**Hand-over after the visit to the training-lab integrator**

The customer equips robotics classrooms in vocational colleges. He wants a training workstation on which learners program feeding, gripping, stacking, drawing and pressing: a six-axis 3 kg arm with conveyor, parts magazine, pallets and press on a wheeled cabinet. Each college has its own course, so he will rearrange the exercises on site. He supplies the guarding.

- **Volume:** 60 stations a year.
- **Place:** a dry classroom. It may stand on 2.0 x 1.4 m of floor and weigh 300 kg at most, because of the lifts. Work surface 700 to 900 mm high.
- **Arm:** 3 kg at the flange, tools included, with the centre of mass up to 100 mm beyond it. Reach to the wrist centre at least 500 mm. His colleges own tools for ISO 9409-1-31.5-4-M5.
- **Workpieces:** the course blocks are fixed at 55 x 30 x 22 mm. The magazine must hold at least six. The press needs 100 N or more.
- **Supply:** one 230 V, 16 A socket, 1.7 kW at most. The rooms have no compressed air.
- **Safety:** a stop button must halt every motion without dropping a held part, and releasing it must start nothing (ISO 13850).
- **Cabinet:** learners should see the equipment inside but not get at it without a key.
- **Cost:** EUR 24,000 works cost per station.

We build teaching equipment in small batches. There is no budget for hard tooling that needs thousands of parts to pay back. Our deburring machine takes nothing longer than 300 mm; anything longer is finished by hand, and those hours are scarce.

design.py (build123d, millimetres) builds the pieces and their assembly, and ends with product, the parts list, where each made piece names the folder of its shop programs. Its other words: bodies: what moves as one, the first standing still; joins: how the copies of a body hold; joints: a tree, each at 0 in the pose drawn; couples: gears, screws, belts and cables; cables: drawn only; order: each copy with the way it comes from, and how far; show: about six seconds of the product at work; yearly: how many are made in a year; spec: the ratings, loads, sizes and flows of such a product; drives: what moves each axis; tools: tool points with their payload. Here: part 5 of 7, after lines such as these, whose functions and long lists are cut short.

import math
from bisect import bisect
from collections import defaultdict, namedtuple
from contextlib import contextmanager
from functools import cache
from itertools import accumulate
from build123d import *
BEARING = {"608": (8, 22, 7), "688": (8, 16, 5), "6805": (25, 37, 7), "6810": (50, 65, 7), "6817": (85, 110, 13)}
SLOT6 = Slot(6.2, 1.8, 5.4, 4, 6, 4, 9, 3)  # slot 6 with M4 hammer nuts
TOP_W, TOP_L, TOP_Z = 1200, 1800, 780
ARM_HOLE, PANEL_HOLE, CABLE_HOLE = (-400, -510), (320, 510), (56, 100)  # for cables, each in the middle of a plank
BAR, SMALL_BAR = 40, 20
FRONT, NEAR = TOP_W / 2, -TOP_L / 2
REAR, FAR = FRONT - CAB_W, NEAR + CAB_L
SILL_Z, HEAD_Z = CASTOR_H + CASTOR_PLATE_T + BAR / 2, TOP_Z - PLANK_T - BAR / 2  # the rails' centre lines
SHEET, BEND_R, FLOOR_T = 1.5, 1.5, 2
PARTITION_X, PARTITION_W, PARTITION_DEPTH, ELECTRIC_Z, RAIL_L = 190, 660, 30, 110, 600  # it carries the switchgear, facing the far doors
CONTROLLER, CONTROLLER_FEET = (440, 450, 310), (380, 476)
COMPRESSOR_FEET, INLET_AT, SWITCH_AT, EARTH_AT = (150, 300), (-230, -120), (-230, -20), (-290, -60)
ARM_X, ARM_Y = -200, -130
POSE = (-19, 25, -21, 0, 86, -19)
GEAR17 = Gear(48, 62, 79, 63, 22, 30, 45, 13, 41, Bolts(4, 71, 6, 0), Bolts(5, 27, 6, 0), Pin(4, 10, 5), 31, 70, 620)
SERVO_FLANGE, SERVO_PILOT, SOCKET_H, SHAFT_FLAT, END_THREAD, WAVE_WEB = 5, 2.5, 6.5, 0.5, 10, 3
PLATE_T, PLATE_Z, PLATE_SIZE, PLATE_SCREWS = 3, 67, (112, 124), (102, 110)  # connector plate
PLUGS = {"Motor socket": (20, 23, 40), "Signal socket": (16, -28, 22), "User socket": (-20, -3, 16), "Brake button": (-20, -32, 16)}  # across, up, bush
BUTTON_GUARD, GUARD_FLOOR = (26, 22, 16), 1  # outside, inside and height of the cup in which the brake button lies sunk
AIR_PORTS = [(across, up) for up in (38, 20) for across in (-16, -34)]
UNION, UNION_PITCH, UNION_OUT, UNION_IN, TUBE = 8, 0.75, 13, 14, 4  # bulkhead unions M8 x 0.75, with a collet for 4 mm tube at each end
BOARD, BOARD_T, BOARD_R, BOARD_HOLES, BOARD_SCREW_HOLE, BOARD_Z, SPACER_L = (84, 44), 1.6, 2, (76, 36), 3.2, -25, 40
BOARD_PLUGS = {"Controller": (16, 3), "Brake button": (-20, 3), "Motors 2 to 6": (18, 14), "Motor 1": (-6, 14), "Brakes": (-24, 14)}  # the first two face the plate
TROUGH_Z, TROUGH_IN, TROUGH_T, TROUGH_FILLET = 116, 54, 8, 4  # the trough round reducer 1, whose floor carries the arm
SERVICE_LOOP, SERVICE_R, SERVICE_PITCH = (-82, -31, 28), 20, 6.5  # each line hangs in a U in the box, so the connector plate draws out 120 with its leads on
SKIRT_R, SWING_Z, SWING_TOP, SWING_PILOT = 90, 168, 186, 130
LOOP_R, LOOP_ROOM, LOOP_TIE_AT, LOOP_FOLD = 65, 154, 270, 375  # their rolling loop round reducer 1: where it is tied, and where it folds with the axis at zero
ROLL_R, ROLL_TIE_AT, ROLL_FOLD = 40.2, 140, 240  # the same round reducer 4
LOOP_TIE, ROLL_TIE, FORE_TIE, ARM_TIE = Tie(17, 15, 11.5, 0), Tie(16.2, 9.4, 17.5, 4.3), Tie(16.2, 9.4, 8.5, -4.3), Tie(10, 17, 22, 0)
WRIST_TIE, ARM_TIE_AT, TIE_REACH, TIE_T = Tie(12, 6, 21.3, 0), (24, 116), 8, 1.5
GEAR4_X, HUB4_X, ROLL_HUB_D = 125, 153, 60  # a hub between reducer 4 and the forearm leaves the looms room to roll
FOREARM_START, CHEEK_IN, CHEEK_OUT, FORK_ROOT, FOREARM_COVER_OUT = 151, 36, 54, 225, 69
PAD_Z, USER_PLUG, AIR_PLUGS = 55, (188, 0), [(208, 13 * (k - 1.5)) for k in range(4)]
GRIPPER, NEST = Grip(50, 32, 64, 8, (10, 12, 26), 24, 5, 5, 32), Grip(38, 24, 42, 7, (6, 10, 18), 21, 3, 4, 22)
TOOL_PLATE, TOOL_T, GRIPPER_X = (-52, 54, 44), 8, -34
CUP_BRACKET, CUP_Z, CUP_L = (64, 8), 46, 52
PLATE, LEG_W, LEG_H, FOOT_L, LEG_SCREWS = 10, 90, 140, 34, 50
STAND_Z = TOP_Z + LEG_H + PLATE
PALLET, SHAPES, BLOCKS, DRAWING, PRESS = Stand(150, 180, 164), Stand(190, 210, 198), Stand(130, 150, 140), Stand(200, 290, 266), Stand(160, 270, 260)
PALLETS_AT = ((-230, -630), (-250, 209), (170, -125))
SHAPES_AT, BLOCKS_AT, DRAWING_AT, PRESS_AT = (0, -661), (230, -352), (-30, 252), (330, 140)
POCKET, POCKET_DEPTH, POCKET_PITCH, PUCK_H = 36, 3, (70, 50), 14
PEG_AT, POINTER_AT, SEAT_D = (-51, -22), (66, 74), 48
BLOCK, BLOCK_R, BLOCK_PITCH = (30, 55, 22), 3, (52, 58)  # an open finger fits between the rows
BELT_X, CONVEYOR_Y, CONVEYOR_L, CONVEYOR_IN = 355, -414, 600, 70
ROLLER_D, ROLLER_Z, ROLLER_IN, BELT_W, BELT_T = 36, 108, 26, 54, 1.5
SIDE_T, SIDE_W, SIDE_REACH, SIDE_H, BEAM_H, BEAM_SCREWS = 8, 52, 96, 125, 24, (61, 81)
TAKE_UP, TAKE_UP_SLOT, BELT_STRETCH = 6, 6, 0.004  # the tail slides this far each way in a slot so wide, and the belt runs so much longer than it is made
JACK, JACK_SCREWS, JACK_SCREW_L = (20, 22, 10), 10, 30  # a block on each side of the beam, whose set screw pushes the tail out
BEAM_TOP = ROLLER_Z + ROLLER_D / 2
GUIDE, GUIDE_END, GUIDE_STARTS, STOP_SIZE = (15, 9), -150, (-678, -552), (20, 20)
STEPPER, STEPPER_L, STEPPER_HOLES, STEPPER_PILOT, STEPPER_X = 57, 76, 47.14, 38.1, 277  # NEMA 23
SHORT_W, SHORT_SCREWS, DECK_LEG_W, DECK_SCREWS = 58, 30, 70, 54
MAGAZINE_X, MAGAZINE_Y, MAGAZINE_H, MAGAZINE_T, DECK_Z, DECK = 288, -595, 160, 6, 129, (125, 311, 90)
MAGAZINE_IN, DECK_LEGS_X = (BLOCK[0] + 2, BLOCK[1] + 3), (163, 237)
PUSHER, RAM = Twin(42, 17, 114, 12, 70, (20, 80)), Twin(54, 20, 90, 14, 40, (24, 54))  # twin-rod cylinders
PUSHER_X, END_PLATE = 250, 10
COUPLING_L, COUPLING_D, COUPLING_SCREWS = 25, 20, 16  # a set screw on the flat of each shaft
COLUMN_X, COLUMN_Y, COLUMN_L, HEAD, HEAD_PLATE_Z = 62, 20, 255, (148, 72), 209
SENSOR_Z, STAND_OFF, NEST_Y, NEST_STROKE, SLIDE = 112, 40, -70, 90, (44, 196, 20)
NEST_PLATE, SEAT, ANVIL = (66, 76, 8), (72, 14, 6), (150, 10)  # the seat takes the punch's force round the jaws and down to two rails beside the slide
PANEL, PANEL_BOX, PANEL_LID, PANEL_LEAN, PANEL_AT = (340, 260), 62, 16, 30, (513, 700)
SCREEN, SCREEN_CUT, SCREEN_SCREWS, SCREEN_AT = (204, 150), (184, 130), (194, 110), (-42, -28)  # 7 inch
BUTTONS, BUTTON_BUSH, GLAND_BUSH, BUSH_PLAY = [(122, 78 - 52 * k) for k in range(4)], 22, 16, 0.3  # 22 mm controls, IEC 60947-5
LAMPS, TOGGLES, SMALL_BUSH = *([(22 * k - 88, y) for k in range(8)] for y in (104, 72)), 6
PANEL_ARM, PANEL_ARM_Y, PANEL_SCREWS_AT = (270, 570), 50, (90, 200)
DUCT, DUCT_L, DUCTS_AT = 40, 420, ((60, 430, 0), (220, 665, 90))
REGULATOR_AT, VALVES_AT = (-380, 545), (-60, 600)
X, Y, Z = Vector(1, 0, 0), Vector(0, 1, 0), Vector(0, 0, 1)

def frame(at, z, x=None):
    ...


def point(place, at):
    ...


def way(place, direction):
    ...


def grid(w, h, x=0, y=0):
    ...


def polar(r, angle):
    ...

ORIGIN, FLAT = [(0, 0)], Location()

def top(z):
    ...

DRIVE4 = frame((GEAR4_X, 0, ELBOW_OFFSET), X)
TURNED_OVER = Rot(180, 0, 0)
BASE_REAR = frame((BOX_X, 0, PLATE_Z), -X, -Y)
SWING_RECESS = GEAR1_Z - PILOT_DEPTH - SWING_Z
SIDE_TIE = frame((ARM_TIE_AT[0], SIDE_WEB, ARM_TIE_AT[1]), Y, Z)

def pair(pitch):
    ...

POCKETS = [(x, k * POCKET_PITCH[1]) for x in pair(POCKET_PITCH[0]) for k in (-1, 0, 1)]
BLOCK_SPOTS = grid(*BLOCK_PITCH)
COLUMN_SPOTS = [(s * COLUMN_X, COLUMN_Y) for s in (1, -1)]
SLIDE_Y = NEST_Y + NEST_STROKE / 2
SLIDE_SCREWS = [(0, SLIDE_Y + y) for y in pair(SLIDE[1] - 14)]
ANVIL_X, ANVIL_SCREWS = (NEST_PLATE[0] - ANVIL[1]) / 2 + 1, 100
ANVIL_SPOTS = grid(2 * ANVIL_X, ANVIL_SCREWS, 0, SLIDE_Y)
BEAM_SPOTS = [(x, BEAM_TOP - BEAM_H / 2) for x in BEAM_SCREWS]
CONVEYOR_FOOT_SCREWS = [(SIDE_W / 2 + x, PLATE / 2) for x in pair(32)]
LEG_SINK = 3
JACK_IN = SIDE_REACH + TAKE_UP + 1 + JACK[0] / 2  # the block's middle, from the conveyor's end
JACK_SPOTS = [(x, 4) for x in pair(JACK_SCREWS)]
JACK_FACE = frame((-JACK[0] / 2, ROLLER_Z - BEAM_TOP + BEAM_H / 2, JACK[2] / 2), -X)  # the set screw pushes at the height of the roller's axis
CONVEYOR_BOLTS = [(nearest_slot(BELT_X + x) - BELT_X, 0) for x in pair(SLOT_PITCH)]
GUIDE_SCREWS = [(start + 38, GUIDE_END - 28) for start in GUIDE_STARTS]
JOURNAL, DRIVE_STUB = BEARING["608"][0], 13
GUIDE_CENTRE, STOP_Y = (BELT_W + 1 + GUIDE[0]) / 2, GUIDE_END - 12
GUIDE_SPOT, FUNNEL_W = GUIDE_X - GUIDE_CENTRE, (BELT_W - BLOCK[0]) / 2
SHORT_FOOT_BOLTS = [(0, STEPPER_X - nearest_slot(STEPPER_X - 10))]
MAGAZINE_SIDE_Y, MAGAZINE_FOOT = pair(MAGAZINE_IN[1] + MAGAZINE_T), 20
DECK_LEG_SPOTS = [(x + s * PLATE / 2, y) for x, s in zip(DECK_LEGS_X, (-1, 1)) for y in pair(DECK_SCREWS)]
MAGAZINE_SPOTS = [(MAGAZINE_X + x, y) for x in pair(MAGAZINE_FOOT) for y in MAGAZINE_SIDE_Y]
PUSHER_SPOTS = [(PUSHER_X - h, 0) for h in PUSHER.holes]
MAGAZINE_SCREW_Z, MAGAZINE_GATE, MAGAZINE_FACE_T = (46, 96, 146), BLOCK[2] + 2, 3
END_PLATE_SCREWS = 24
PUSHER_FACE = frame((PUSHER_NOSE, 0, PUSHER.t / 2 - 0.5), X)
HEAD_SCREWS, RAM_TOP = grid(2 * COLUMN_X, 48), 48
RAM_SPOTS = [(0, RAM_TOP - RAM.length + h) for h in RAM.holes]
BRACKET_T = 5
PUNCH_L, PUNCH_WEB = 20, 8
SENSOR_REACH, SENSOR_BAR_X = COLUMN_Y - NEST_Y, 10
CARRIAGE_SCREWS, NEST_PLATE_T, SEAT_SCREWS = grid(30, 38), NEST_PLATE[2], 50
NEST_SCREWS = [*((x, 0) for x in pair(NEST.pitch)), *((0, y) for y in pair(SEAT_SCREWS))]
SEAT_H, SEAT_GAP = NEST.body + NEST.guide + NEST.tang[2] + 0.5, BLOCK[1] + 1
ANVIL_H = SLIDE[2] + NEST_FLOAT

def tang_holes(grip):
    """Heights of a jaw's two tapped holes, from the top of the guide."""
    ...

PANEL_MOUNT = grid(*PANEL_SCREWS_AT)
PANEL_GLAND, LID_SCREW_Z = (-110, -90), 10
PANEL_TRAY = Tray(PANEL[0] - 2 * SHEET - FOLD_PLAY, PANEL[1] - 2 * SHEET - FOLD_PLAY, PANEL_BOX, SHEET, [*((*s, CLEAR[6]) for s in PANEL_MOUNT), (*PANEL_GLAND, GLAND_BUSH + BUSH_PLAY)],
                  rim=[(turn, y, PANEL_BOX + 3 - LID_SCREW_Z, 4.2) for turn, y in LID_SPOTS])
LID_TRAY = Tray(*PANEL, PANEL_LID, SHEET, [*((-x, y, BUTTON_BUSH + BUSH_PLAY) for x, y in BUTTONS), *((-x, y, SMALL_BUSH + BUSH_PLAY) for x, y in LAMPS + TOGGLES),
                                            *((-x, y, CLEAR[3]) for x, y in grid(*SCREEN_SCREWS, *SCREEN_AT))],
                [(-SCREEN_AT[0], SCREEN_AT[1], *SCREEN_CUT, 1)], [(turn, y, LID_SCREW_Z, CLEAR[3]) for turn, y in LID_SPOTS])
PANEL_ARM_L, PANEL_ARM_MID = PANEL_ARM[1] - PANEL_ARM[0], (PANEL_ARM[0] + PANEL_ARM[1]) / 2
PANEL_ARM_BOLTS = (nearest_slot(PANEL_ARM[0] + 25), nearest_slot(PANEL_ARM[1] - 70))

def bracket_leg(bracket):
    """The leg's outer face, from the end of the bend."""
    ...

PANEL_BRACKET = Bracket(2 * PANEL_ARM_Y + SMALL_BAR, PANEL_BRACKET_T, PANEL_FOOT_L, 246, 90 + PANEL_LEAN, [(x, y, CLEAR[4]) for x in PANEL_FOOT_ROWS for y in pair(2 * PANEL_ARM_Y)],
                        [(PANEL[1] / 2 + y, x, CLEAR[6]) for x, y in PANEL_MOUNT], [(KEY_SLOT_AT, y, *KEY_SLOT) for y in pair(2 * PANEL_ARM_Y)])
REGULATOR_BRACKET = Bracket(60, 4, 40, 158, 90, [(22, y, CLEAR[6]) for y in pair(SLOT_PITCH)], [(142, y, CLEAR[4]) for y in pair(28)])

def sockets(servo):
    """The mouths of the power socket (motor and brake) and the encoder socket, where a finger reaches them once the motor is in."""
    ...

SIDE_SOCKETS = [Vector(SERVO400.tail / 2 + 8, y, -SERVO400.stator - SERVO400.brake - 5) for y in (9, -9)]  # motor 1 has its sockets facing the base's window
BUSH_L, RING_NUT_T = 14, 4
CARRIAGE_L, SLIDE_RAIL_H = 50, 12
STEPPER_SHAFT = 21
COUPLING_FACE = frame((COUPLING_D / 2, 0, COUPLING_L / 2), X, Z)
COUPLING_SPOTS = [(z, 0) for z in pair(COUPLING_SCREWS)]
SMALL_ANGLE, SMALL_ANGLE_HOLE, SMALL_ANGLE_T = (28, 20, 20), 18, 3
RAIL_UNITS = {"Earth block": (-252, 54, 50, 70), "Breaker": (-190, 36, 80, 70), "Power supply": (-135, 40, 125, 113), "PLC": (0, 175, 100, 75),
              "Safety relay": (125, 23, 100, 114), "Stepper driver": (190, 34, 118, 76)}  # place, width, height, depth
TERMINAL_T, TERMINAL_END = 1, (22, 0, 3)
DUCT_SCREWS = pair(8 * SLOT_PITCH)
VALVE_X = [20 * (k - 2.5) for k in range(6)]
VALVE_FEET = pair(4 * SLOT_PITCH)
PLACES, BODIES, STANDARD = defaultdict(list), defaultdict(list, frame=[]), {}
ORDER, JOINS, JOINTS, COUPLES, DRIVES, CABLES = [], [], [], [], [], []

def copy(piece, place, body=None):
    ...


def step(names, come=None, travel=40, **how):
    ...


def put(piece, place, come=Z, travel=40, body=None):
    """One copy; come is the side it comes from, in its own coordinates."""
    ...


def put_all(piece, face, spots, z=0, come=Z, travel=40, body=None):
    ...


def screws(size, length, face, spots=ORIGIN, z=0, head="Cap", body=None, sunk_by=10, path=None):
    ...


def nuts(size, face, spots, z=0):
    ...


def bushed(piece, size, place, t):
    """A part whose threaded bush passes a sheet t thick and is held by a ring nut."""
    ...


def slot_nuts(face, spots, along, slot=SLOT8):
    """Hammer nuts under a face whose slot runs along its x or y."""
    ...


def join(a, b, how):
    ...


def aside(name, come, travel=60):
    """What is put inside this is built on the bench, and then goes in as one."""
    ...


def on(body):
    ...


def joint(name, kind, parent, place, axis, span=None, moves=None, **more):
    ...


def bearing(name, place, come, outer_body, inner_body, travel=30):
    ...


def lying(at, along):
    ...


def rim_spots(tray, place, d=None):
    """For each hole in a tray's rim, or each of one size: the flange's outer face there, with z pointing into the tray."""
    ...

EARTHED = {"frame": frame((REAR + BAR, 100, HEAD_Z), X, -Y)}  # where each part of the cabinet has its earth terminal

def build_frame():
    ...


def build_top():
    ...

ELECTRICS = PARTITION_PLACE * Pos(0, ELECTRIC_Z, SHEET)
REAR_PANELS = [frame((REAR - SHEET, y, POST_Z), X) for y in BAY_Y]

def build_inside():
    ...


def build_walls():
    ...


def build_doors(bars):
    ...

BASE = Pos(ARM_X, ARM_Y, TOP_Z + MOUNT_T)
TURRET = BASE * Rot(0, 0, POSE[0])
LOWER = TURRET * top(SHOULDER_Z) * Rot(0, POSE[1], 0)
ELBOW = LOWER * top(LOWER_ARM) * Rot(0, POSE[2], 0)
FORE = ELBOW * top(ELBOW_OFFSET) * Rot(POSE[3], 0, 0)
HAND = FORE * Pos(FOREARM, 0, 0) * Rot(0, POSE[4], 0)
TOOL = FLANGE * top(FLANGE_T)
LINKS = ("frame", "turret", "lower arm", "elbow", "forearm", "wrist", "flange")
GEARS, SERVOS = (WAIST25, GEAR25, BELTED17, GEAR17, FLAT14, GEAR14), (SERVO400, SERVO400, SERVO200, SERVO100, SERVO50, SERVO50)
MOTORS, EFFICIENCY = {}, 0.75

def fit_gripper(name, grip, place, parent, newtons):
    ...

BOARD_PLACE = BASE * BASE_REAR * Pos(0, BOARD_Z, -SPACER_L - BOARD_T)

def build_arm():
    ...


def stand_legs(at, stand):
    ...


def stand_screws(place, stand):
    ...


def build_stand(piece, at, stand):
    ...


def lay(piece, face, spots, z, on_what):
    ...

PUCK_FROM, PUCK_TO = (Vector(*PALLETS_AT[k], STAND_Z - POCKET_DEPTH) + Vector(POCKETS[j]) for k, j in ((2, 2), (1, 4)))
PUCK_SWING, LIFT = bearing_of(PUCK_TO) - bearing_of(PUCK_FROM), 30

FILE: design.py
def build_stands():
    for at in PALLETS_AT:
        pallet, face = build_stand("Pallet", at, PALLET)
    lay("Puck", face, [POCKETS[1], *POCKETS[3:]], -POCKET_DEPTH, [pallet] * 4)
    put("Puck", Pos(PUCK_FROM), body="puck")
    joint("puck", "turn-slide", "frame", Pos(ARM_X, ARM_Y, PUCK_FROM.Z), Z, loose=True, range={"slide": [0, LIFT], "turn": [0, PUCK_SWING]}, after={"puck.slide": LIFT})
    shapes, face = build_stand("Shape plate", SHAPES_AT, SHAPES)
    lay("Peg", face, [PEG_AT], -POCKET_DEPTH, [shapes])
    lay("Pointer", face, [POINTER_AT], -POCKET_DEPTH, [shapes])
    blocks, face = build_stand("Block plate", BLOCKS_AT, BLOCKS)
    lay("Work block", face, BLOCK_SPOTS, BLOCK[2] - 1, lay("Work block", face, BLOCK_SPOTS, -1, [blocks] * 4))
    build_stand("Drawing plate", DRAWING_AT, DRAWING)


def short_leg(piece, x, y, s):
    """A leg on its foot, bolted to the table; its inner face is at x, and it looks toward s."""
    foot = Pos(x, y, TOP_Z) * Rot(0, 0, 90 * s)
    leg = foot * frame((0, 0, 0), -Y)
    slot_nuts(foot, SHORT_FOOT_BOLTS, X)
    with aside(f"short foot {len(PLACES['Short foot']) + 1}", Z):
        put("Short foot", foot)
        put(piece, leg)
        screws(4, 12, leg, [(x, PLATE / 2) for x in pair(SHORT_SCREWS)], PLATE / 2)
    screws(6, 20, foot, SHORT_FOOT_BOLTS, PLATE)


def fit_cylinder(name, twin, place):
    parts = step([copy(f"{name} cylinder", place), copy(f"{name} rods", place, name.lower())], way(place, Z))
    joint(name.lower(), "slide", "frame", place * top(twin.t / 2), X, (0, twin.stroke))
    force = round(0.5 * 2 * math.pi * twin.bore**2 / 4)  # two pistons at 0.5 MPa
    DRIVES.append({"joint": name.lower(), "by": parts, "rated": force, "peak": force, "speed": 200})


DECK_TOP_PLACE = Pos(0, MAGAZINE_Y, TOP_Z + DECK_Z)
DECK_SENSOR, STACK = DECK_TOP_PLACE * Pos(MAGAZINE_X, 0, -19), 7


def build_magazine():
    for x, s in zip(DECK_LEGS_X, (-1, 1)):
        short_leg("Deck leg", x, MAGAZINE_Y, s)
    deck, face = DECK_TOP_PLACE * top(-PLATE), DECK_TOP_PLACE
    below = deck * TURNED_OVER
    with aside("magazine", Z):
        put("Magazine deck", deck)
        fit_cylinder("Pusher", PUSHER, face * Pos(PUSHER_X, 0))
        screws(4, 16, below, PUSHER_SPOTS)
        with on("pusher"):
            nose = face * Pos(PUSHER_X + END_PLATE, 0, 0.5)
            put("Pusher", nose)
            screws(4, 12, nose * PUSHER_FACE, [(y, 0) for y in pair(END_PLATE_SCREWS)], -5)
        step([copy("Magazine side", face * frame((MAGAZINE_X, y + MAGAZINE_T / 2, 0), -Y)) for y in MAGAZINE_SIDE_Y], Z)
        screws(3, 16, below, MAGAZINE_SPOTS)
        for s in (1, -1):
            wall = face * frame((MAGAZINE_X + s * MAGAZINE_IN[0] / 2, 0, 0), X * s, Y * s)
            put("Magazine face", wall)
            screws(3, 8, wall, [(y, z) for y in MAGAZINE_SIDE_Y for z in MAGAZINE_SCREW_Z], MAGAZINE_FACE_T, "Button")
        with aside("magazine sensor", -Z):
            put("Sensor", DECK_SENSOR)
            put("Ring nut M12", deck * Pos(MAGAZINE_X, 0, -RING_NUT_T), travel=20)
    screws(4, 12, deck, DECK_LEG_SPOTS, PLATE / 2)
    stack = [put("Work block", face * Pos(MAGAZINE_X, 0, k * BLOCK[2]), travel=MAGAZINE_H, body="stack" if k else "block") for k in range(STACK)]
    for upper, lower in zip(stack[2:], stack[1:]):
        join(upper, lower, "rests")
    joint("stack", "slide", "frame", face * Pos(MAGAZINE_X, 0, BLOCK[2]), Z, (0, MAGAZINE_H), loose=True)
    joint("block", "slide", "frame", face * Pos(MAGAZINE_X, 0), X, (0, BELT_X - MAGAZINE_X), loose=True)


CONVEYOR = Pos(BELT_X, CONVEYOR_Y, TOP_Z)
ROLLERS = [CONVEYOR * frame((0, y, ROLLER_Z), -X, Z) for y in pair(CONVEYOR_L - 2 * ROLLER_IN)]
STEPPER_PLACE = frame((STEPPER_X, ROLLERS[0].position.Y, TOP_Z + ROLLER_Z), X, Z)
BELT_SENSOR = CONVEYOR * frame((0, STOP_Y - CONVEYOR_Y + STOP_SIZE[0] / 2, BEAM_TOP + GUIDE[1] + STOP_SIZE[1] / 2 - 1), -Y)


def build_conveyor():
    bodies, inner_rings = ("head roller", "tail roller"), []
    feet = [CONVEYOR * Pos(0, y) for y in pair(CONVEYOR_L - SIDE_W)]
    for foot in feet:
        slot_nuts(foot, CONVEYOR_BOLTS, Y)
        put("Conveyor foot", foot)
        screws(6, 20, foot, CONVEYOR_BOLTS, PLATE)

    def legs(s):
        for k, t in enumerate((1, -1)):  # t: the way the leg's x points along the table
            left = s == t
            leg = CONVEYOR * frame((s * (CONVEYOR_IN / 2 + SIDE_T * (not left)), -t * CONVEYOR_L / 2, 0), X * t, Y * t)
            with aside(f"conveyor leg {len(inner_rings) + 1}", X * s):
                name = put(("Left" if left else "Right") + (" conveyor leg", " tail leg")[k], leg)
                outer, inner = bearing("608", leg * Pos(ROLLER_IN, ROLLER_Z, 0 if left else SIDE_T - BEARING["608"][2]), -Z if left else Z, None, bodies[k])
            join(outer, name, "press")
            inner_rings.append(inner)
            outside = leg * top(SIDE_T) if left else leg * Rot(0, 180, 0)
            screws(4, 12, outside, [(x if left else -x, y) for x, y in CONVEYOR_FOOT_SCREWS], -LEG_SINK)
            yield outside * top((-LEG_SINK, 0)[k]), [(x if left else -x, y) for x, y in BEAM_SPOTS]

    rear = list(legs(-1))
    put("Conveyor beam", CONVEYOR * lying((0, 0, BEAM_TOP - BEAM_H / 2), -Y), X)
    rollers = [put(piece, place, -Z, body=body) for piece, place, body in zip(("Head roller", "Tail roller"), ROLLERS, bodies)]
    belt = put("Conveyor belt", frame(ROLLERS[0].position, X, Y), travel=CONVEYOR_IN)  # from the open side, with the legs slid in
    for outside, spots in rear + list(legs(1)):
        screws(5, 16, outside, spots, head="Button")
    for s in (1, -1):
        jack = CONVEYOR * frame((s * CONVEYOR_IN / 2, CONVEYOR_L / 2 - JACK_IN, BEAM_TOP - BEAM_H / 2), X * s, Y * s)
        put("Jack block", jack)
        screws(4, 20, jack, JACK_SPOTS, JACK[2], "Button")
        toward_head = JACK_FACE if s > 0 else JACK_FACE * top(-JACK[0]) * TURNED_OVER
        screws(5, JACK_SCREW_L, jack * toward_head, z=JACK_SCREW_L - JACK[0] - TAKE_UP - 1, head="Set")
    for k, inner in enumerate(inner_rings):
        join(inner, rollers[k % 2], "press")
    for body, place in zip(bodies, ROLLERS):
        joint(body, "hinge", "frame", place, Z)
    COUPLES.append({"follows": bodies[1], "drive": bodies[0], "between": rollers[::-1], "belt": belt})
    for k, (piece, s) in enumerate((("Long guide", 1), ("Short guide", -1))):
        guide = Pos(BELT_X + s * GUIDE_CENTRE, GUIDE_END, TOP_Z + BEAM_TOP)
        put(piece, guide)
        screws(3, 14, guide, [(s * GUIDE_SPOT, y - GUIDE_END) for y in GUIDE_SCREWS[k]], GUIDE[1])
    stop = Pos(BELT_X, STOP_Y, TOP_Z + BEAM_TOP + GUIDE[1])
    put("End stop", stop)
    screws(4, 25, stop, [(x, 0) for x in pair(2 * GUIDE_CENTRE)], STOP_SIZE[1], "Button")
    put("Sensor", BELT_SENSOR, -Z)
    short_leg("Stepper bracket", STEPPER_X, STEPPER_PLACE.position.Y, 1)
    coupling = STEPPER_PLACE * top(STEPPER_SHAFT + 1 - COUPLING_L / 2)
    put("Coupling", coupling, -Z, body=bodies[0])
    parts = step([copy("Stepper", STEPPER_PLACE), copy("Stepper rotor", STEPPER_PLACE, bodies[0])], -X)
    screws(4, 12, STEPPER_PLACE * TURNED_OVER, grid(STEPPER_HOLES, STEPPER_HOLES), 5)
    screws(4, 6, coupling * COUPLING_FACE, COUPLING_SPOTS, (JOURNAL - COUPLING_D) / 2 - SHAFT_FLAT + 6, "Set", bodies[0])
    DRIVES.append({"joint": bodies[0], "by": parts, "rated": 1, "peak": 1.3, "speed": 600})


PRESS_TOP = Pos(*PRESS_AT, STAND_Z)
RAM_PLACE = PRESS_TOP * frame((0, COLUMN_Y - SMALL_BAR / 2, HEAD_PLATE_Z + RAM_TOP - RAM.length), Y, -Z)
NEST_PLACE = PRESS_TOP * Pos(0, NEST_Y, ANVIL_H + NEST_PLATE_T) * Rot(0, 0, 90)
SENSOR_ARMS = [PRESS_TOP * frame((s * (COLUMN_X + SMALL_BAR / 2), COLUMN_Y, SENSOR_Z), X * s, -Y) for s in (-1, 1)]
SENSOR_BAR = PRESS_TOP * frame((0, COLUMN_Y + SMALL_BAR / 2 + STAND_OFF, SENSOR_Z), Y)  # stood off, so that the block passes under the ram
PRESS_SENSORS = [face * Pos(x, 0, BRACKET_T) * TURNED_OVER for face, x in (*((arm, SENSOR_REACH) for arm in SENSOR_ARMS), (SENSOR_BAR, SENSOR_BAR_X))]

def build_press():
    place = stand_legs(PRESS_AT, PRESS)
    with aside("press plate", Z):
        put("Press plate", place)
        columns = put_all("Column", PRESS_TOP, COLUMN_SPOTS, COLUMN_L / 2)
        screws(5, 20, place * TURNED_OVER, [(x, -y) for x, y in COLUMN_SPOTS])
        for cap, column in zip(put_all("Column cap", PRESS_TOP, COLUMN_SPOTS, COLUMN_L, travel=14), columns):
            join(cap, column, "press")
        step([copy("Anvil", PRESS_TOP * frame((x - ANVIL[1] / 2, SLIDE_Y, 0), X)) for x in pair(2 * ANVIL_X)], Z)
        screws(4, 20, place * TURNED_OVER, [(x, -y) for x, y in ANVIL_SPOTS])
    stand_screws(place, PRESS)
    carriage = PRESS_TOP * Pos(0, NEST_Y)
    parts = step([copy("Slide", PRESS_TOP * Pos(0, SLIDE_Y)), copy("Slide carriage", carriage, "nest")], Z)
    screws(5, 20, PRESS_TOP, SLIDE_SCREWS, SLIDE_RAIL_H)
    joint("nest", "slide", "frame", carriage * top(SLIDE_RAIL_H), Y, (0, NEST_STROKE))
    DRIVES.append({"joint": "nest", "by": parts, "rated": 39, "peak": 39, "speed": 200})
    with on("nest"):
        with aside("nest", Z):
            put("Nest plate", carriage * top(ANVIL_H))
            jaws = fit_gripper("Nest gripper", NEST, NEST_PLACE, "nest", 30)
            put("Nest seat", NEST_PLACE * frame((0, SEAT[1] / 2, 0), -Y), Y, SEAT_H + 10)
            screws(4, 10, carriage * top(ANVIL_H) * TURNED_OVER, NEST_SCREWS, -4.5)
            for body, jaw in jaws:
                put("Nest jaw", jaw, body=body)
                screws(3, 12, jaw, [(0, z) for z in tang_holes(NEST)], 6, body=body)
        put_all("Shoulder screw", carriage, CARRIAGE_SCREWS, SLIDE[2], travel=30)
    head = PRESS_TOP * frame((0, COLUMN_Y - SMALL_BAR / 2, HEAD_PLATE_Z), -Y)
    slot_nuts(head, HEAD_SCREWS, Y, SLOT6)
    with aside("press head", -Y):
        put("Head plate", head)
        fit_cylinder("Ram", RAM, RAM_PLACE)
        screws(4, 12, head, RAM_SPOTS, PLATE / 2)
        punch = RAM_PLACE * frame((END_PLATE, 0, RAM.t / 2), X)
        put("Punch", punch, body="ram")
        screws(4, 16, punch, z=PUNCH_WEB, body="ram")
    screws(4, 10, head, HEAD_SCREWS, PLATE / 2)
    brackets = [*(("Sensor arm", face, ORIGIN, 0) for face in SENSOR_ARMS), ("Sensor bar", SENSOR_BAR, [(x, 0) for x in pair(2 * COLUMN_X)], STAND_OFF)]
    for (piece, face, spots, off), sensor in zip(brackets, PRESS_SENSORS):
        slot_nuts(face * top(-off), spots, Y, SLOT6)
        if off:
            put_all("Stand-off", face, spots, -off)
        put(piece, face)
        screws(4, 10 + off, face, spots, BRACKET_T)
        put("Sensor", sensor, -Z)
        put("Ring nut M12", sensor * top(BRACKET_T), travel=15)


PANEL_FOOT = Pos(*PANEL_AT, TOP_Z + SMALL_BAR)
PANEL_BACK = PANEL_FOOT * bracket_leg(PANEL_BRACKET) * Pos(PANEL[1] / 2, 0) * TURNED_OVER * Rot(0, 0, -90)
PANEL_FRONT = PANEL_BACK * top(PANEL_BOX + BEND_R + SHEET)
CONTROLS = ("Start button", "Mode selector", "Reset switch", "Emergency stop")


def build_panel():
    for s in (1, -1):
        y = PANEL_AT[1] + s * PANEL_ARM_Y
        put("Panel arm", lying((PANEL_ARM_MID, y, TOP_Z + SMALL_BAR / 2), X), Y)
        for x in PANEL_ARM_BOLTS:
            corner = frame((x, y + s * SMALL_BAR / 2, TOP_Z), Z, Y * s)
            back = corner * frame((0, 0, SMALL_BAR / 2), X)
            slot_nuts(corner, [(SMALL_ANGLE_HOLE, 0)], X)
            slot_nuts(back, ORIGIN, X, SLOT6)
            put("Small angle bracket", corner)
            screws(4, 8, back, z=SMALL_ANGLE_T, head="Button")
            screws(6, 12, corner, [(SMALL_ANGLE_HOLE, 0)], SMALL_ANGLE_T, "Button")
    spots = [(-x, y) for x, y, _ in PANEL_BRACKET.foot_holes]
    slot_nuts(PANEL_FOOT, spots, X, SLOT6)
    put("Panel bracket", PANEL_FOOT)
    screws(4, 10, PANEL_FOOT, spots, PANEL_BRACKET.t)
    with aside("panel box", way(PANEL_BACK, Z)):
        box = put("Panel box", PANEL_BACK)
        for spot in rim_spots(PANEL_TRAY, PANEL_BACK):
            join(put("Clinch nut", spot * top(SHEET), travel=8), box, "press")
        bushed("Cable gland", GLAND_BUSH, PANEL_BACK * Pos(*PANEL_GLAND) * TURNED_OVER, SHEET)
    screws(6, 12, PANEL_BACK, PANEL_MOUNT, SHEET, "Button")
    nuts(6, PANEL_BACK * TURNED_OVER, [(x, -y) for x, y in PANEL_MOUNT], PANEL_BRACKET.t)
    lid_place = PANEL_FRONT * Rot(0, 180, 0)
    with aside("panel lid", way(PANEL_FRONT, Z)):
        put("Panel lid", lid_place)
        put("Touch screen", PANEL_FRONT * Pos(*SCREEN_AT), travel=50)
        screws(3, 6, PANEL_FRONT * Pos(*SCREEN_AT) * TURNED_OVER, grid(*SCREEN_SCREWS), SHEET, "Button")
        for piece, spot in zip(CONTROLS, BUTTONS):
            bushed(piece, BUTTON_BUSH, PANEL_FRONT * Pos(*spot), SHEET)
        for piece, spots in (("Signal lamp", LAMPS), ("Toggle switch", TOGGLES)):
            put_all(piece, PANEL_FRONT, spots)
            put_all(f"Ring nut M{SMALL_BUSH}", PANEL_FRONT, spots, -SHEET - RING_NUT_T, -Z, 20)
    for spot in rim_spots(LID_TRAY, lid_place):
        screws(3, 6, spot * TURNED_OVER, head="Button")


REGULATOR_FOOT = Pos(REGULATOR_AT[0] + REGULATOR_BRACKET.foot_holes[0][0], REGULATOR_AT[1], TOP_Z)
REGULATOR = Pos(point(REGULATOR_FOOT * bracket_leg(REGULATOR_BRACKET), (REGULATOR_BRACKET.leg_holes[0][0], 0, -20)))
VALVES = Pos(*VALVES_AT, TOP_Z)


def build_services():
    spots = [(-x, y) for x, y, _ in REGULATOR_BRACKET.foot_holes]
    slot_nuts(REGULATOR_FOOT, spots, Y)
    put("Regulator bracket", REGULATOR_FOOT)
    screws(6, 14, REGULATOR_FOOT, spots, REGULATOR_BRACKET.t)
    put("Regulator", REGULATOR, X)
    screws(4, 10, REGULATOR_FOOT * bracket_leg(REGULATOR_BRACKET), [hole[:2] for hole in REGULATOR_BRACKET.leg_holes], REGULATOR_BRACKET.t)
    spots = [(x, 0) for x in VALVE_FEET]
    slot_nuts(VALVES, spots, Y)
    put("Valve bank", VALVES)
    screws(6, 16, VALVES, spots, 5)
    for x, y, turn in DUCTS_AT:
        place, spots = Pos(x, y, TOP_Z) * Rot(0, 0, turn), [(s, 0) for s in DUCT_SCREWS]
        slot_nuts(place, spots, X if turn else Y)
        duct = put("Duct", place)
        screws(6, 12, place, spots, 2, "Button")
        join(put("Duct lid", place), duct, "snap")


BARS_IN_PLACE = build_frame()
UNITS = build_inside()
build_top()
build_walls()
build_doors(BARS_IN_PLACE)
build_arm()
build_conveyor()
build_magazine()
build_stands()
build_press()
build_panel()
build_services()


# ================================================================ cables and tubes
ORANGE, VIOLET, EARTH, GREY, DARK, BLUE = "orange rubber", "#6a4aa0 plastic", "green rubber", "grey rubber", "black rubber", "#1560d8 plastic"
FRAMES = (BASE, TURRET, LOWER, ELBOW, FORE, HAND, TOOL)


def through(*spots, place=FLAT, body="frame"):
    return [(body, point(place, spot)) for spot in spots]


def within(k, *spots):
    """Points that are fast to link k of the arm, in that link's coordinates."""
    return through(*spots, place=FRAMES[k], body=LINKS[k])


def heading(k, place, at, along):
    """A point of link k, given at place, where the cable has a direction."""
    return [(LINKS[k], point(place, at), way(place, along).normalized())]


def motor_socket(k, which):
    return heading(k, MOTORS[k], *((sockets(SERVOS[k])[which], Z) if k else (SIDE_SOCKETS[which], -X)))


def lay_cable(d, finish, spots):
    """A cable along a smooth curve through points, of which some have a direction."""
    start, end = ([*spot, (b[1] - a[1]).normalized()][:3] for spot, (a, b) in ((spots[0], spots[:2]), (spots[-1], spots[-2:])))
    route, run = [start], []
    for spot in [*spots[1:-1], end]:
        if len(spot) == 2:
            run.append(spot)
            continue
        if run:
            bodies, ats = zip(*(s[:2] for s in (route[-1], *run, spot)))
            curve = Edge.make_spline(list(ats), [route[-1][2], spot[2]], scale=False)
            ts = [0, *(curve.param_at_point(at) for at in ats[1:-1]), 1]
            for k in range(len(run) + 1):
                between = [(ts[k] + ts[k + 1]) / 2] * (bodies[k] == bodies[k + 1])
                route += [[bodies[k], curve @ t, curve % t] for t in [ts[k]] * (k > 0) + between]
        route, run = [*route, list(spot)], []
    CABLES.append({"d": d, "finish": finish, "through": route})


def dress(d, finish, *corners, body="frame"):
    """A cable along straight runs, with each corner rounded as widely as its runs allow; body carries its start."""
    corners = [Vector(c) for c in corners]
    runs = [b - a for a, b in zip(corners, corners[1:])]
    room = [run.length * (0.95 if k in (0, len(runs) - 1) else 0.48) for k, run in enumerate(runs)]
    spots = [[body, corners[0], runs[0].normalized()]]
    for k, corner in enumerate(corners[1:-1]):
        back = min(*room[k:k + 2], 80)
        spots += [["frame", corner + run.normalized() * back * s, run.normalized()] for run, s in zip(runs[k:k + 2], (-1, 1))]
    CABLES.append({"d": d, "finish": finish, "through": [*spots, ["frame", corners[-1], runs[-1].normalized()]]})


def round_axis(k, axis, angle, r, z, rise):
    """A point of link k on a cylinder about an axis, where the cable heads along the circle (0), upward (90) or back (180)."""
    return heading(k, axis * Rot(0, 0, angle), (r, 0, z), (0, *polar(1, rise)))


def rolling_loop(k, axis, r, tied, runs, tie, fold):
    """From a tie on link k out, over in a half circle, and back to a tie on the next link; the fold rolls half as far as the axis turns."""
    (low, high), fold = runs, fold + POSE[k] / 2
    bend, start, end = (high - low) / 2, tie + 35, tie + POSE[k] + 35
    out, back = ([a + (b - a) * j / 2 for j in range(3)] for a, b in ((start, fold), (fold, end)))
    over = [(k, fold + math.degrees(polar(bend, a)[1] / r), low + bend - polar(bend, a)[0], a) for a in (45, 90, 135)]
    rows = [(k, tie, tied[0], 0), *((k, a, low, 0) for a in out), *over, *((k + 1, a, high, 180) for a in back), (k + 1, tie + POSE[k], tied[1], 180)]
    return [spot for link, angle, z, rise in rows for spot in round_axis(link, axis, angle, r, z, rise)]


TIE_LIFT = 3.5  # a tie holds its bundle clear of its screw's head


def round_waist(layer, column):
    """Three layers of three lines, the thickest on the outside of the fold."""
    up, ceiling = LOOP_TIE.up + (-4.7, 0.7, 5.4)[layer], SWING_Z + SWING_RECESS
    return rolling_loop(0, BASE, LOOP_R + 5.6 * (column - 1), (TROUGH_Z + up, ceiling - up), (TROUGH_Z + up - TIE_LIFT, ceiling - up + TIE_LIFT), LOOP_TIE_AT, LOOP_FOLD)


def round_roll(layer, column):
    """Three looms on the outside of the fold, and four tubes within."""
    up, r = (-2.2, 2.6)[layer], ROLL_R + (5.2 * (column - 1), 4.05 * (column - 1.5))[layer]
    low, high = ROLL_TIE.up + up - GEAR17.back, FOREARM_START - GEAR4_X - FORE_TIE.up - up
    return rolling_loop(3, ELBOW * DRIVE4, r, (low, high), (low, high + TIE_LIFT), ROLL_TIE_AT, ROLL_FOLD)


def service_loop(k):
    """The bottom of the U in which a line hangs behind the board, in place k across the box."""
    x, y, z = SERVICE_LOOP
    return [spot for angle in range(180, 361, 45) for spot in round_axis(0, BASE * frame((x, y + k * SERVICE_PITCH, z), -Y), angle, SERVICE_R, 0, 0)]


def arm_tie(layer, column):
    across, up = ((-2.1, 5.6 * (column - 1)), (2.9, 4.1 * (column - 1.5)))[layer]
    return heading(2, LOWER * SIDE_TIE, (TIE_REACH, across, ARM_TIE.up + up), X)


def inside_plate(across, up, depth=BUSH_L - PLATE_T):
    return heading(0, BASE * BASE_REAR, (across, up, -depth), -Z)


def motor_lead(k):
    """One of the four leads that leave the motor socket."""
    return inside_plate(*grid(14, 14, *PLUGS["Motor socket"][:2])[k])


def board_plug(name, s):
    """From end to end of a plug on the board's front (1) or back (-1); the cable heads into the base."""
    return [spot for z in ((BOARD_T + 8, BOARD_T) if s > 0 else (0, -8)) for spot in heading(0, BOARD_PLACE, (*BOARD_PLUGS[name], z), -Z)]


def turned_back(spots):
    return [(body, at, -along) for body, at, along in spots]


def wire_arm():
    """Nine lines roll round reducer 1, and eight pass the hollow pivot of axis 2; seven pass that of axis 3 and roll round reducer 4, and two pass the trunnion.
    Each hangs in a service loop in the base. Eight cross axis 2 over the top of motor 2 and lie in an S under the side cover, which straightens as the arm leans."""
    power_4, signal_4 = heading(3, ELBOW, (0.5, 36.5, 25.5), (3, -11, 17)), heading(3, ELBOW, (1.5, 30, 23.5), (8, -7, 17))  # where the looms fork
    power_5, signal_5 = heading(4, FORE, (172, 25, 32), (6, 9, -4)), heading(4, FORE, (166.5, 26, 25), (2, 10, -5))
    # Motors 1 and 2: 4 x 0.75 mm2 and a brake pair of 0.25; motor 3: 4 x 0.5 and its brake pair
    lay_cable(5.5, ORANGE, motor_lead(2) + within(0, (-122, -31.5, 65.5), (-90.5, -41.5, 34.5), (-58.5, -53, 24), (-32.5, -60.5, 40.5), (-30, -48.5, 72.5), (-52, -20, 74.5),
        (-54.5, -7.5, 32)) + motor_socket(0, 0))
    lay_cable(5.5, ORANGE, motor_lead(1) + within(0, (-126.5, -17, 86.5), (-108.5, -22.5, 62.5)) + service_loop(1) + within(0, (-71.5, -19.5, 65), (-73.5, -23, 111.5),
        (-63, -35.5, 125), (-23.5, -68, 123.5)) + round_waist(0, 2) + within(1, (-31, -66, 168.5), (-55.5, -42.5, 167), (-59, -25.5, 175), (-49, -4, 202.5), (-48.5, 13, 231.5),
        (-42, 29.5, 261.5), (-33.5, 50.5, 286), (-34, 78, 296), (-31.5, 99.5, 284.5), (-19, 99, 265.5)) + motor_socket(1, 0))
    lay_cable(5, ORANGE, motor_lead(0) + within(0, (-129, -12.5, 74.5), (-110.5, -12, 56)) + service_loop(3) + within(0, (-71, -9, 68), (-74.5, -14.5, 108.5), (-65, -30.5, 128.5),
        (-35, -59.5, 132)) + round_waist(1, 2) + within(1, (-34.5, -63, 162), (-59, -42, 161), (-67, -15, 174), (-54, 0, 194.5), (-33.5, 13, 219), (-37.5, 31, 245.5),
        (-44, 37.5, 273), (-28.5, 42.5, 306.5), (-14, 64.5, 319), (-13, 84.5, 329.5)) + within(2, (-39, 90, 60.5), (-42.5, 85, 91), (-29.5, 94, 118), (-6, 89, 123.5),
        (5, 66.5, 114)) + motor_socket(2, 0))
    # Motors 4 to 6: three phases each, one earth and one brake pair, 12 x 0.25 mm2; 9 cores go on past motor 4, and 6 past motor 5
    lay_cable(5.5, ORANGE, motor_lead(3) + within(0, (-128, -28, 86), (-109, -29.5, 61)) + service_loop(0) + within(0, (-63, -22.5, 62.5), (-64, -15.5, 112.5), (-61, -20, 119),
        (-41, -41, 126.5)) + round_waist(0, 0) + within(1, (-32.5, -47, 171.5), (-47.5, -29.5, 172), (-54, 1.5, 187.5), (-46.5, 18, 210.5), (-37.5, 20.5, 240.5), (-40, 16, 275.5),
        (-37, 17.5, 308), (-20.5, 29, 325), (-2, 49.5, 324.5), (1.5, 87.5, 322.5), (-2.5, 95, 326.5)) + within(2, (-39, 102, 57), (-39, 95.5, 88.5), (-22.5, 92, 97.5),
        (11, 92.5, 103)) + arm_tie(0, 2) + within(2, (14.5, 93, 172.5), (3, 97.5, 220), (-1.5, 89.5, 250), (-4.5, 64, 272)) + power_4)
    lay_cable(5, ORANGE, power_4 + within(3, (12.5, 28, 59), (40, 24.5, 94), (73, 3.5, 116), (101.5, -18, 116)) + round_roll(0, 2) + within(4, (147, -18, 43), (149, -5.5, 44),
        (158.5, 7, 40.5)) + power_5)
    lay_cable(4, ORANGE, power_4 + within(3, (-8.5, 25.5, 59.5), (-10.5, 14, 83)) + motor_socket(3, 0))
    lay_cable(4, ORANGE, power_5 + within(4, (178, 39.5, 26), (187, 44, 22), (197.5, 39.5, 19.5), (201.5, 30, 18.5)) + motor_socket(4, 0))
    lay_cable(4, ORANGE, power_5 + within(4, (185, 45, 25.5), (199.5, 56, 20.5), (220.5, 61, 13), (251, 62, 6), (279, 62, 3), (294.5, 54.5, 1)) + within(5, (0.5, 41, 1),
        (-5, 26.5, 6), (-15.5, 22.5, 10.5), (-35, 22, 19), (-50, 22.5, 22), (-60, 23, 14.5), (-60, 22, 2.5), (-51, 20.5, -4.5)) + motor_socket(5, 0))
    # Encoders: a data pair each, and 5 V, battery and two grounds for all; 14 x 0.14 mm2, 8 past motor 4, and 6 to each motor
    lay_cable(3.5, VIOLET, board_plug("Motor 1", -1) + within(0, (-92.5, 14, 47), (-72, 31.5, 32.5), (-53, 49, 30), (-38, 57.5, 41.5), (-33, 52.5, 61), (-44, 33, 72),
        (-58.5, 15, 56.5), (-54.5, 9, 32)) + motor_socket(0, 1))
    lay_cable(5.5, VIOLET, board_plug("Motors 2 to 6", -1) + within(0, (-107.5, -18, 52), (-101.5, -18, 41.5)) + service_loop(2) + within(0, (-69, -14.5, 66.5), (-69, -19, 109.5),
        (-62, -28, 121), (-31, -57, 126.5)) + round_waist(0, 1) + within(1, (-29, -57, 165), (-51.5, -33.5, 165.5), (-58.5, -15, 177.5), (-53, -3, 210.5), (-47.5, 8.5, 241.5),
        (-46.5, 17, 276), (-39.5, 23, 308.5), (-23, 34.5, 323.5), (-4.5, 57.5, 321.5), (-3.5, 87, 326.5)) + within(2, (-27, 94.5, 41), (-44.5, 93, 76), (-34, 87, 91.5),
        (-5, 77.5, 90.5), (13, 83, 96)) + arm_tie(0, 1) + within(2, (14.5, 87, 173), (2.5, 91.5, 221), (-2.5, 82, 250)) + within(3, (-5.5, 49, 4.5)) + signal_4)
    lay_cable(4.5, VIOLET, signal_4 + within(3, (14, 30.5, 51), (30, 34.5, 81), (57, 26, 101), (84.5, 6, 114.5), (104, -14.5, 110.5)) + round_roll(0, 1)
        + within(4, (142.5, -19, 34.5), (146.5, -6, 36), (162.5, 10, 34)) + signal_5)
    lay_cable(3.5, VIOLET, round_waist(0, 1)[-1:] + within(1, (-34, -59.5, 168.5), (-53.5, -34, 171.5), (-48.5, -12.5, 187.5), (-25.5, 5, 210.5), (4, 19, 235.5), (26, 35.5, 261),
        (34, 59.5, 283.5), (32.5, 89, 285.5), (20, 98, 268.5)) + motor_socket(1, 1))
    lay_cable(3.5, VIOLET, arm_tie(0, 1) + within(2, (9.5, 82.5, 149), (-2, 68, 146.5)) + motor_socket(2, 1))
    lay_cable(3.5, VIOLET, signal_4 + within(3, (-3, 25, 45), (-30, 17.5, 66.5), (-32, 3, 82)) + motor_socket(3, 1))
    lay_cable(3.5, VIOLET, signal_5 + within(4, (168, 35.5, 20.5), (176, 40.5, 17), (185, 36.5, 17)) + motor_socket(4, 1))
    lay_cable(3.5, VIOLET, signal_5 + within(4, (172.5, 40, 14), (186, 53, 6.5), (207.5, 60.5, 3), (245.5, 62.5, -1.5), (277.5, 63, -3.5), (292, 56, -5))
        + within(5, (3, 41.5, -2.5), (-5.5, 27, -3.5), (-18.5, 23, -10.5), (-38, 18.5, -19), (-53.5, 15.5, -19), (-67, 16.5, -9), (-64.5, 18, 2.5)) + motor_socket(5, 1))
    # The user's 10 x 0.14 mm2, and four tubes 4 x 2.5 from union to union
    lay_cable(4.5, GREY, inside_plate(*PLUGS["User socket"][:2]) + within(0, (-133, 18.5, 67.5), (-122.5, 17.5, 65.5), (-107, 15.5, 50.5)) + service_loop(7)
        + within(0, (-65.5, 11.5, 67.5), (-65.5, 0, 103.5), (-53.5, -23, 128), (-33, -46.5, 132)) + round_waist(1, 0) + within(1, (-30.5, -49.5, 163.5), (-52, -21.5, 161.5),
        (-57.5, 1.5, 173.5), (-51, 21, 201), (-41, 25.5, 233.5), (-40, 22.5, 268.5), (-41, 27, 303), (-21.5, 43, 320.5), (-8, 67, 320.5), (-7.5, 84.5, 331))
        + within(2, (-36.5, 84, 58), (-39.5, 69, 90), (-27, 67.5, 96.5), (9, 77.5, 84), (19, 80.5, 89.5)) + arm_tie(0, 0) + within(2, (14, 81.5, 177), (0.5, 86, 224),
        (-2.5, 75, 248.5)) + within(3, (0, 41.5, 4), (8, 33, 30.5), (27.5, 39, 70), (54, 33.5, 102.5), (79.5, 19.5, 117.5), (104, -4.5, 112)) + round_roll(0, 0)
        + within(4, (147, -20, 30.5), (154, -13.5, 34), (167, -6.5, 31), (176, -3, 30), (184.5, -0.5, 35)) + heading(4, FORE, (*USER_PLUG, PAD_Z - 10), Z))
    lay_cable(4, BLUE, inside_plate(*AIR_PORTS[0], UNION_IN - PLATE_T) + within(0, (-122, 9, 93.5), (-104, -0.5, 67.5)) + service_loop(4) + within(0, (-67.5, -4, 67),
        (-70, -12.5, 110), (-62, -26.5, 126), (-34.5, -54, 132)) + round_waist(1, 1) + within(1, (-33.5, -58, 160.5), (-57, -36, 163.5), (-58.5, -7.5, 173), (-43.5, 11.5, 192),
        (-37, 16, 223.5), (-40.5, 12.5, 263.5), (-39, 11, 299), (-24, 20, 322), (-0.5, 41, 326), (9, 72, 323), (3, 92.5, 333.5)) + within(2, (-35, 87.5, 62), (-33, 72.5, 79.5),
        (-5, 66.5, 86), (20.5, 72, 95)) + arm_tie(1, 0) + within(2, (18, 81, 181), (3.5, 82, 234), (3, 61.5, 258)) + within(3, (12, 35.5, 10.5), (25, 37, 51.5), (50, 37, 86.5),
        (81, 19.5, 112), (107, -1.5, 110)) + round_roll(1, 0) + within(4, (141, -15, 29), (152.5, -7, 34.5), (163.5, -8.5, 37), (183.5, -17.5, 27.5), (203, -20, 30))
        + heading(4, FORE, (*AIR_PLUGS[0], PAD_Z - UNION_IN), Z))
    lay_cable(4, BLUE, inside_plate(*AIR_PORTS[1], UNION_IN - PLATE_T) + within(0, (-127, 30.5, 92.5), (-108.5, 24.5, 64)) + service_loop(8) + within(0, (-64, 17, 69.5),
        (-63.5, 3, 107.5), (-53.5, -21.5, 132), (-35.5, -44.5, 136.5)) + round_waist(2, 0) + within(1, (-32.5, -48, 158), (-52.5, -20.5, 156.5), (-58, 8.5, 167),
        (-56.5, 21.5, 197), (-44, 16.5, 230.5), (-41.5, 6.5, 266), (-38.5, 5.5, 302), (-21.5, 16.5, 324), (3.5, 39.5, 324), (11.5, 70.5, 318.5), (3, 94.5, 328.5))
        + within(2, (-33.5, 95, 58.5), (-29, 80.5, 76.5), (-1.5, 70.5, 82.5), (25, 77.5, 94.5)) + arm_tie(1, 1) + within(2, (16.5, 86, 185), (4, 86, 236), (1.5, 64, 261.5))
        + within(3, (10, 32, 15.5), (26, 30.5, 53), (51, 34.5, 93), (78, 15.5, 116), (103, -6.5, 116)) + round_roll(1, 1) + within(4, (141, -22, 29.5), (147.5, -13, 33.5),
        (159, -9.5, 40.5), (168, -8, 40), (182.5, -6, 30.5), (195.5, -6, 27), (204, -6.5, 31)) + heading(4, FORE, (*AIR_PLUGS[1], PAD_Z - UNION_IN), Z))
    lay_cable(4, BLUE, inside_plate(*AIR_PORTS[2], UNION_IN - PLATE_T) + within(0, (-116.5, 11, 81), (-103, 6.5, 67)) + service_loop(5) + within(0, (-66, 1.5, 68),
        (-67.5, -8, 110.5), (-58.5, -23.5, 128.5), (-32.5, -52.5, 135.5)) + round_waist(2, 1) + within(1, (-33, -53.5, 157), (-55, -27, 157.5), (-57, 2.5, 168.5),
        (-46.5, 15, 194.5), (-41, 10.5, 231.5), (-45.5, 2, 270), (-39, 1.5, 305), (-18.5, 13, 325), (6.5, 36.5, 324.5), (16, 68.5, 317), (8.5, 96, 321.5))
        + within(2, (-28, 102.5, 48.5), (-35.5, 92, 73.5), (-13, 83, 85), (18, 86, 94)) + arm_tie(1, 2) + within(2, (18.5, 90, 176.5), (6.5, 92.5, 226), (2.5, 80, 254.5))
        + within(3, (6.5, 44, 10.5), (15, 28, 37), (34.5, 29.5, 73.5), (56, 22, 98), (83.5, 2.5, 118.5), (106, -13, 117)) + round_roll(1, 2) + within(4, (139, -19.5, 37.5),
        (145.5, -9.5, 40), (166, 1.5, 33), (186.5, 6.5, 26), (202.5, 7, 29.5)) + heading(4, FORE, (*AIR_PLUGS[2], PAD_Z - UNION_IN), Z))
    lay_cable(4, BLUE, inside_plate(*AIR_PORTS[3], UNION_IN - PLATE_T) + within(0, (-128.5, 32, 77.5), (-110, 29.5, 57.5)) + service_loop(9) + within(0, (-66.5, 20.5, 70.5),
        (-70.5, -1, 110), (-61.5, -27, 131.5), (-38, -55.5, 138)) + round_waist(2, 2) + within(1, (-34.5, -61, 156.5), (-55.5, -35.5, 159.5), (-52.5, -7, 175.5), (-45, 9.5, 203),
        (-43.5, 4, 240.5), (-44.5, -4, 279.5), (-34, -1, 313), (-10.5, 13.5, 328), (13.5, 39, 323), (20.5, 74.5, 315.5), (13.5, 95.5, 322.5)) + within(2, (-29.5, 102.5, 57),
        (-37, 98.5, 82), (-16, 89, 94), (17, 92, 97)) + arm_tie(1, 3) + within(2, (17, 95, 183), (5, 96, 237), (2, 78.5, 264)) + within(3, (10, 39, 21.5), (22, 31, 59),
        (46.5, 25.5, 95), (79.5, 6.5, 121), (102, -13, 122)) + round_roll(1, 3) + within(4, (141, -24, 38), (148, -13.5, 40), (157, -4, 41.5), (173, 13, 30.5),
        (188.5, 19.5, 25.5), (203, 20, 30)) + heading(4, FORE, (*AIR_PLUGS[3], PAD_Z - UNION_IN), Z))
    # The brakes' 24 V joins the motor leads behind their socket; the signal socket and the button face their plugs on the board
    lay_cable(3, GREY, board_plug("Brakes", -1) + within(0, (-108, 18.5, 58.5), (-110, -2.5, 70.5), (-132, -16.5, 84.5)) + turned_back(inside_plate(*PLUGS["Motor socket"][:2])))
    lay_cable(5.5, VIOLET, inside_plate(*PLUGS["Signal socket"][:2]) + board_plug("Controller", 1))
    lay_cable(3, GREY, inside_plate(*PLUGS["Brake button"][:2], BUSH_L - PLATE_T - GUARD_FLOOR) + board_plug("Brake button", 1))


# The bow is long enough to wind round the flange to both ends of axis 6, with the wrist bent to either end; every second of these places has a tie
BOW = [(link, FORE * frame(at, along, Y)) for link, at, along in ((4, (344, 45, 127), (59, 4, -9)), (4, (398, 49, 112), (51, 6, -30)), (4, (431, 59, 69), (19, 9, -56)),
                                                                  (6, (424, 66, -6), (-29, 0, -52)), (6, (371, 59, -56), (-48, -12, -33)))]


def wire_tools():
    """Three tubes and the lead of the gripper's reed switches swing in one bow, with three ties, from the forearm to the tools."""
    def bow(k, rise, fall, end, into):
        return within(4, *rise) + [spot for link, place in BOW for spot in heading(link, place, (*grid(TUBE, TUBE)[k], 0), Z)] + within(6, *fall) + heading(6, TOOL, end, into)

    gripper_side = GRIPPER_X + GRIPPER.t / 2
    ways = (([(225, -5, 123), (270, 22, 138)], [(42, -26, 8), (14, -15, 18)], (gripper_side, -8, 22), -X),
            ([(224, 4, 115), (277, 29, 141)], [(46, -25, 14), (15, -13, 30)], (gripper_side, -8, 38), -X),
            ([(226, 16, 114), (275, 35, 134)], [(36, -42, 3), (3, -31, 22), (4, -12, 39)], (28, 0, CUP_Z), X))
    for k, (plug, run) in enumerate(zip(AIR_PLUGS, ways)):
        lay_cable(TUBE, BLUE, heading(4, FORE, (*plug, PAD_Z + UNION_OUT), Z) + bow(k, *run))
    lay_cable(3, GREY, heading(4, FORE, (*USER_PLUG, PAD_Z + 74), Z)
        + bow(3, [(204, 8, 162), (262, 31, 166)], [(58, -55, 25), (45, -54, 58), (28, -35, 70), (4, -15, 63)], (gripper_side, -10, 58), -X))
    for link, tie in BOW[::2]:
        step([copy("Tube tie", tie, LINKS[link])], in_place="tied")


ON_TOP, UNDER_TOP = TOP_Z + 5, HEAD_Z - 55


def to_valve(k, j, gap):
    """A tube's way through a gap of the duct, and down into port j of valve k."""
    x, y, across, z = VALVES_AT[0] + VALVE_X[k], VALVES_AT[1] + (-16, 4)[j], DUCTS_AT[0][0] - DUCT_L / 2 + 12 * gap, TOP_Z + 20
    return *((across, DUCTS_AT[0][1] + s, z) for s in (-75, 0, 75)), (x, y - 55, z + 115 + 8 * j), (x, y, z + 115 + 8 * j), (x, y, TOP_Z + 90)


def terminal(unit, along=0, up=1, out=0):
    """A unit's upper or lower terminal, and a point clear of it; the cable's last two corners."""
    x, _, h, _ = RAIL_UNITS[unit]
    return [point(ELECTRICS, (x + along, up * (h / 2 + clear), 38 + out)) for clear in (50, 0)]


def down_to(unit, k, along):
    """Down through the hole by the panel, in place k of its bundle, and across to a unit's terminal."""
    x, y = PANEL_HOLE[0] - 16 + 11 * (k % 4), PANEL_HOLE[1] - 36 + 12 * (k // 4)
    return (x, y, TOP_Z + 40), (x, y, UNDER_TOP), *terminal(unit, along)


def round_plate(z):
    """From behind the electrical plate, round its near edge."""
    return (PARTITION_X - 70, -30, z), (PARTITION_X + 60, -30, z)


def panel_loop(k):
    """Slack behind the far rear panel, which lets it be taken off and stood aside with its leads on."""
    return (REAR + 110 + 16 * k, 200, 330 + 30 * k), (REAR + 110 + 16 * k, 480, 200 + 20 * k), (REAR + 260 + 16 * k, 480, 200 + 20 * k)

def wire_earth():
    """A lead from the earth block to everything that can be touched."""
    ways = {"frame": round_plate(640), "far rear panel": [*panel_loop(1), (-200, 120, 620), *round_plate(630)],
            "near rear panel": [(-420, -780, 170), (-360, -800, 170), (-360, -760, 620), *round_plate(620)],
            "near floor": [(520, -300, 300), (260, -30, 430)], "far floor": [(520, 250, 300), (300, 80, 440)],
            "near end panel": [(500, -800, 390), (500, -780, 600), (300, -100, 620)], "far end panel": [(500, 700, 480), (300, 100, 450)], "electrical plate": [(290, 640, 490), (270, 200, 440)]}
    leads = []
    for name, place in EARTHED.items():
        start = [point(place, TERMINAL_END), point(place, (55, 0, 8))]
        loop = [start[1] + Vector(-70, 0, 0) + way(place, Z) * 30, *(Vector(FRONT - x, start[1].Y, z) for x, z in ((120, 330), (200, 330), (200, 630)))]
        leads.append((start + list(ways.get(name, loop)), name if name.startswith("door") else "frame"))
    inlet = point(REAR_PANELS[1], (*INLET_AT, BUSH_L))
    leads += [(corners, "frame") for corners in (
        [inlet, inlet + X * 60, *panel_loop(0), *round_plate(400)], [point(UNITS["Controller"], (-130, CONTROLLER[1] / 2 + y, 120)) for y in (0, 70)] + [*round_plate(390)],
        [point(UNITS["Compressor"], (-60, -85 - y, 172)) for y in (0, 90)], terminal("Power supply", -12, -1)[::-1])]
    for up in (1, -1):
        for k, (corners, body) in enumerate(lead for lead in leads if (Vector(lead[0][-1]).Z > ELECTRICS.position.Z) == (up > 0)):
            dress(4, EARTH, *corners, *terminal("Earth block", 6 * k - 21, up), body=body)
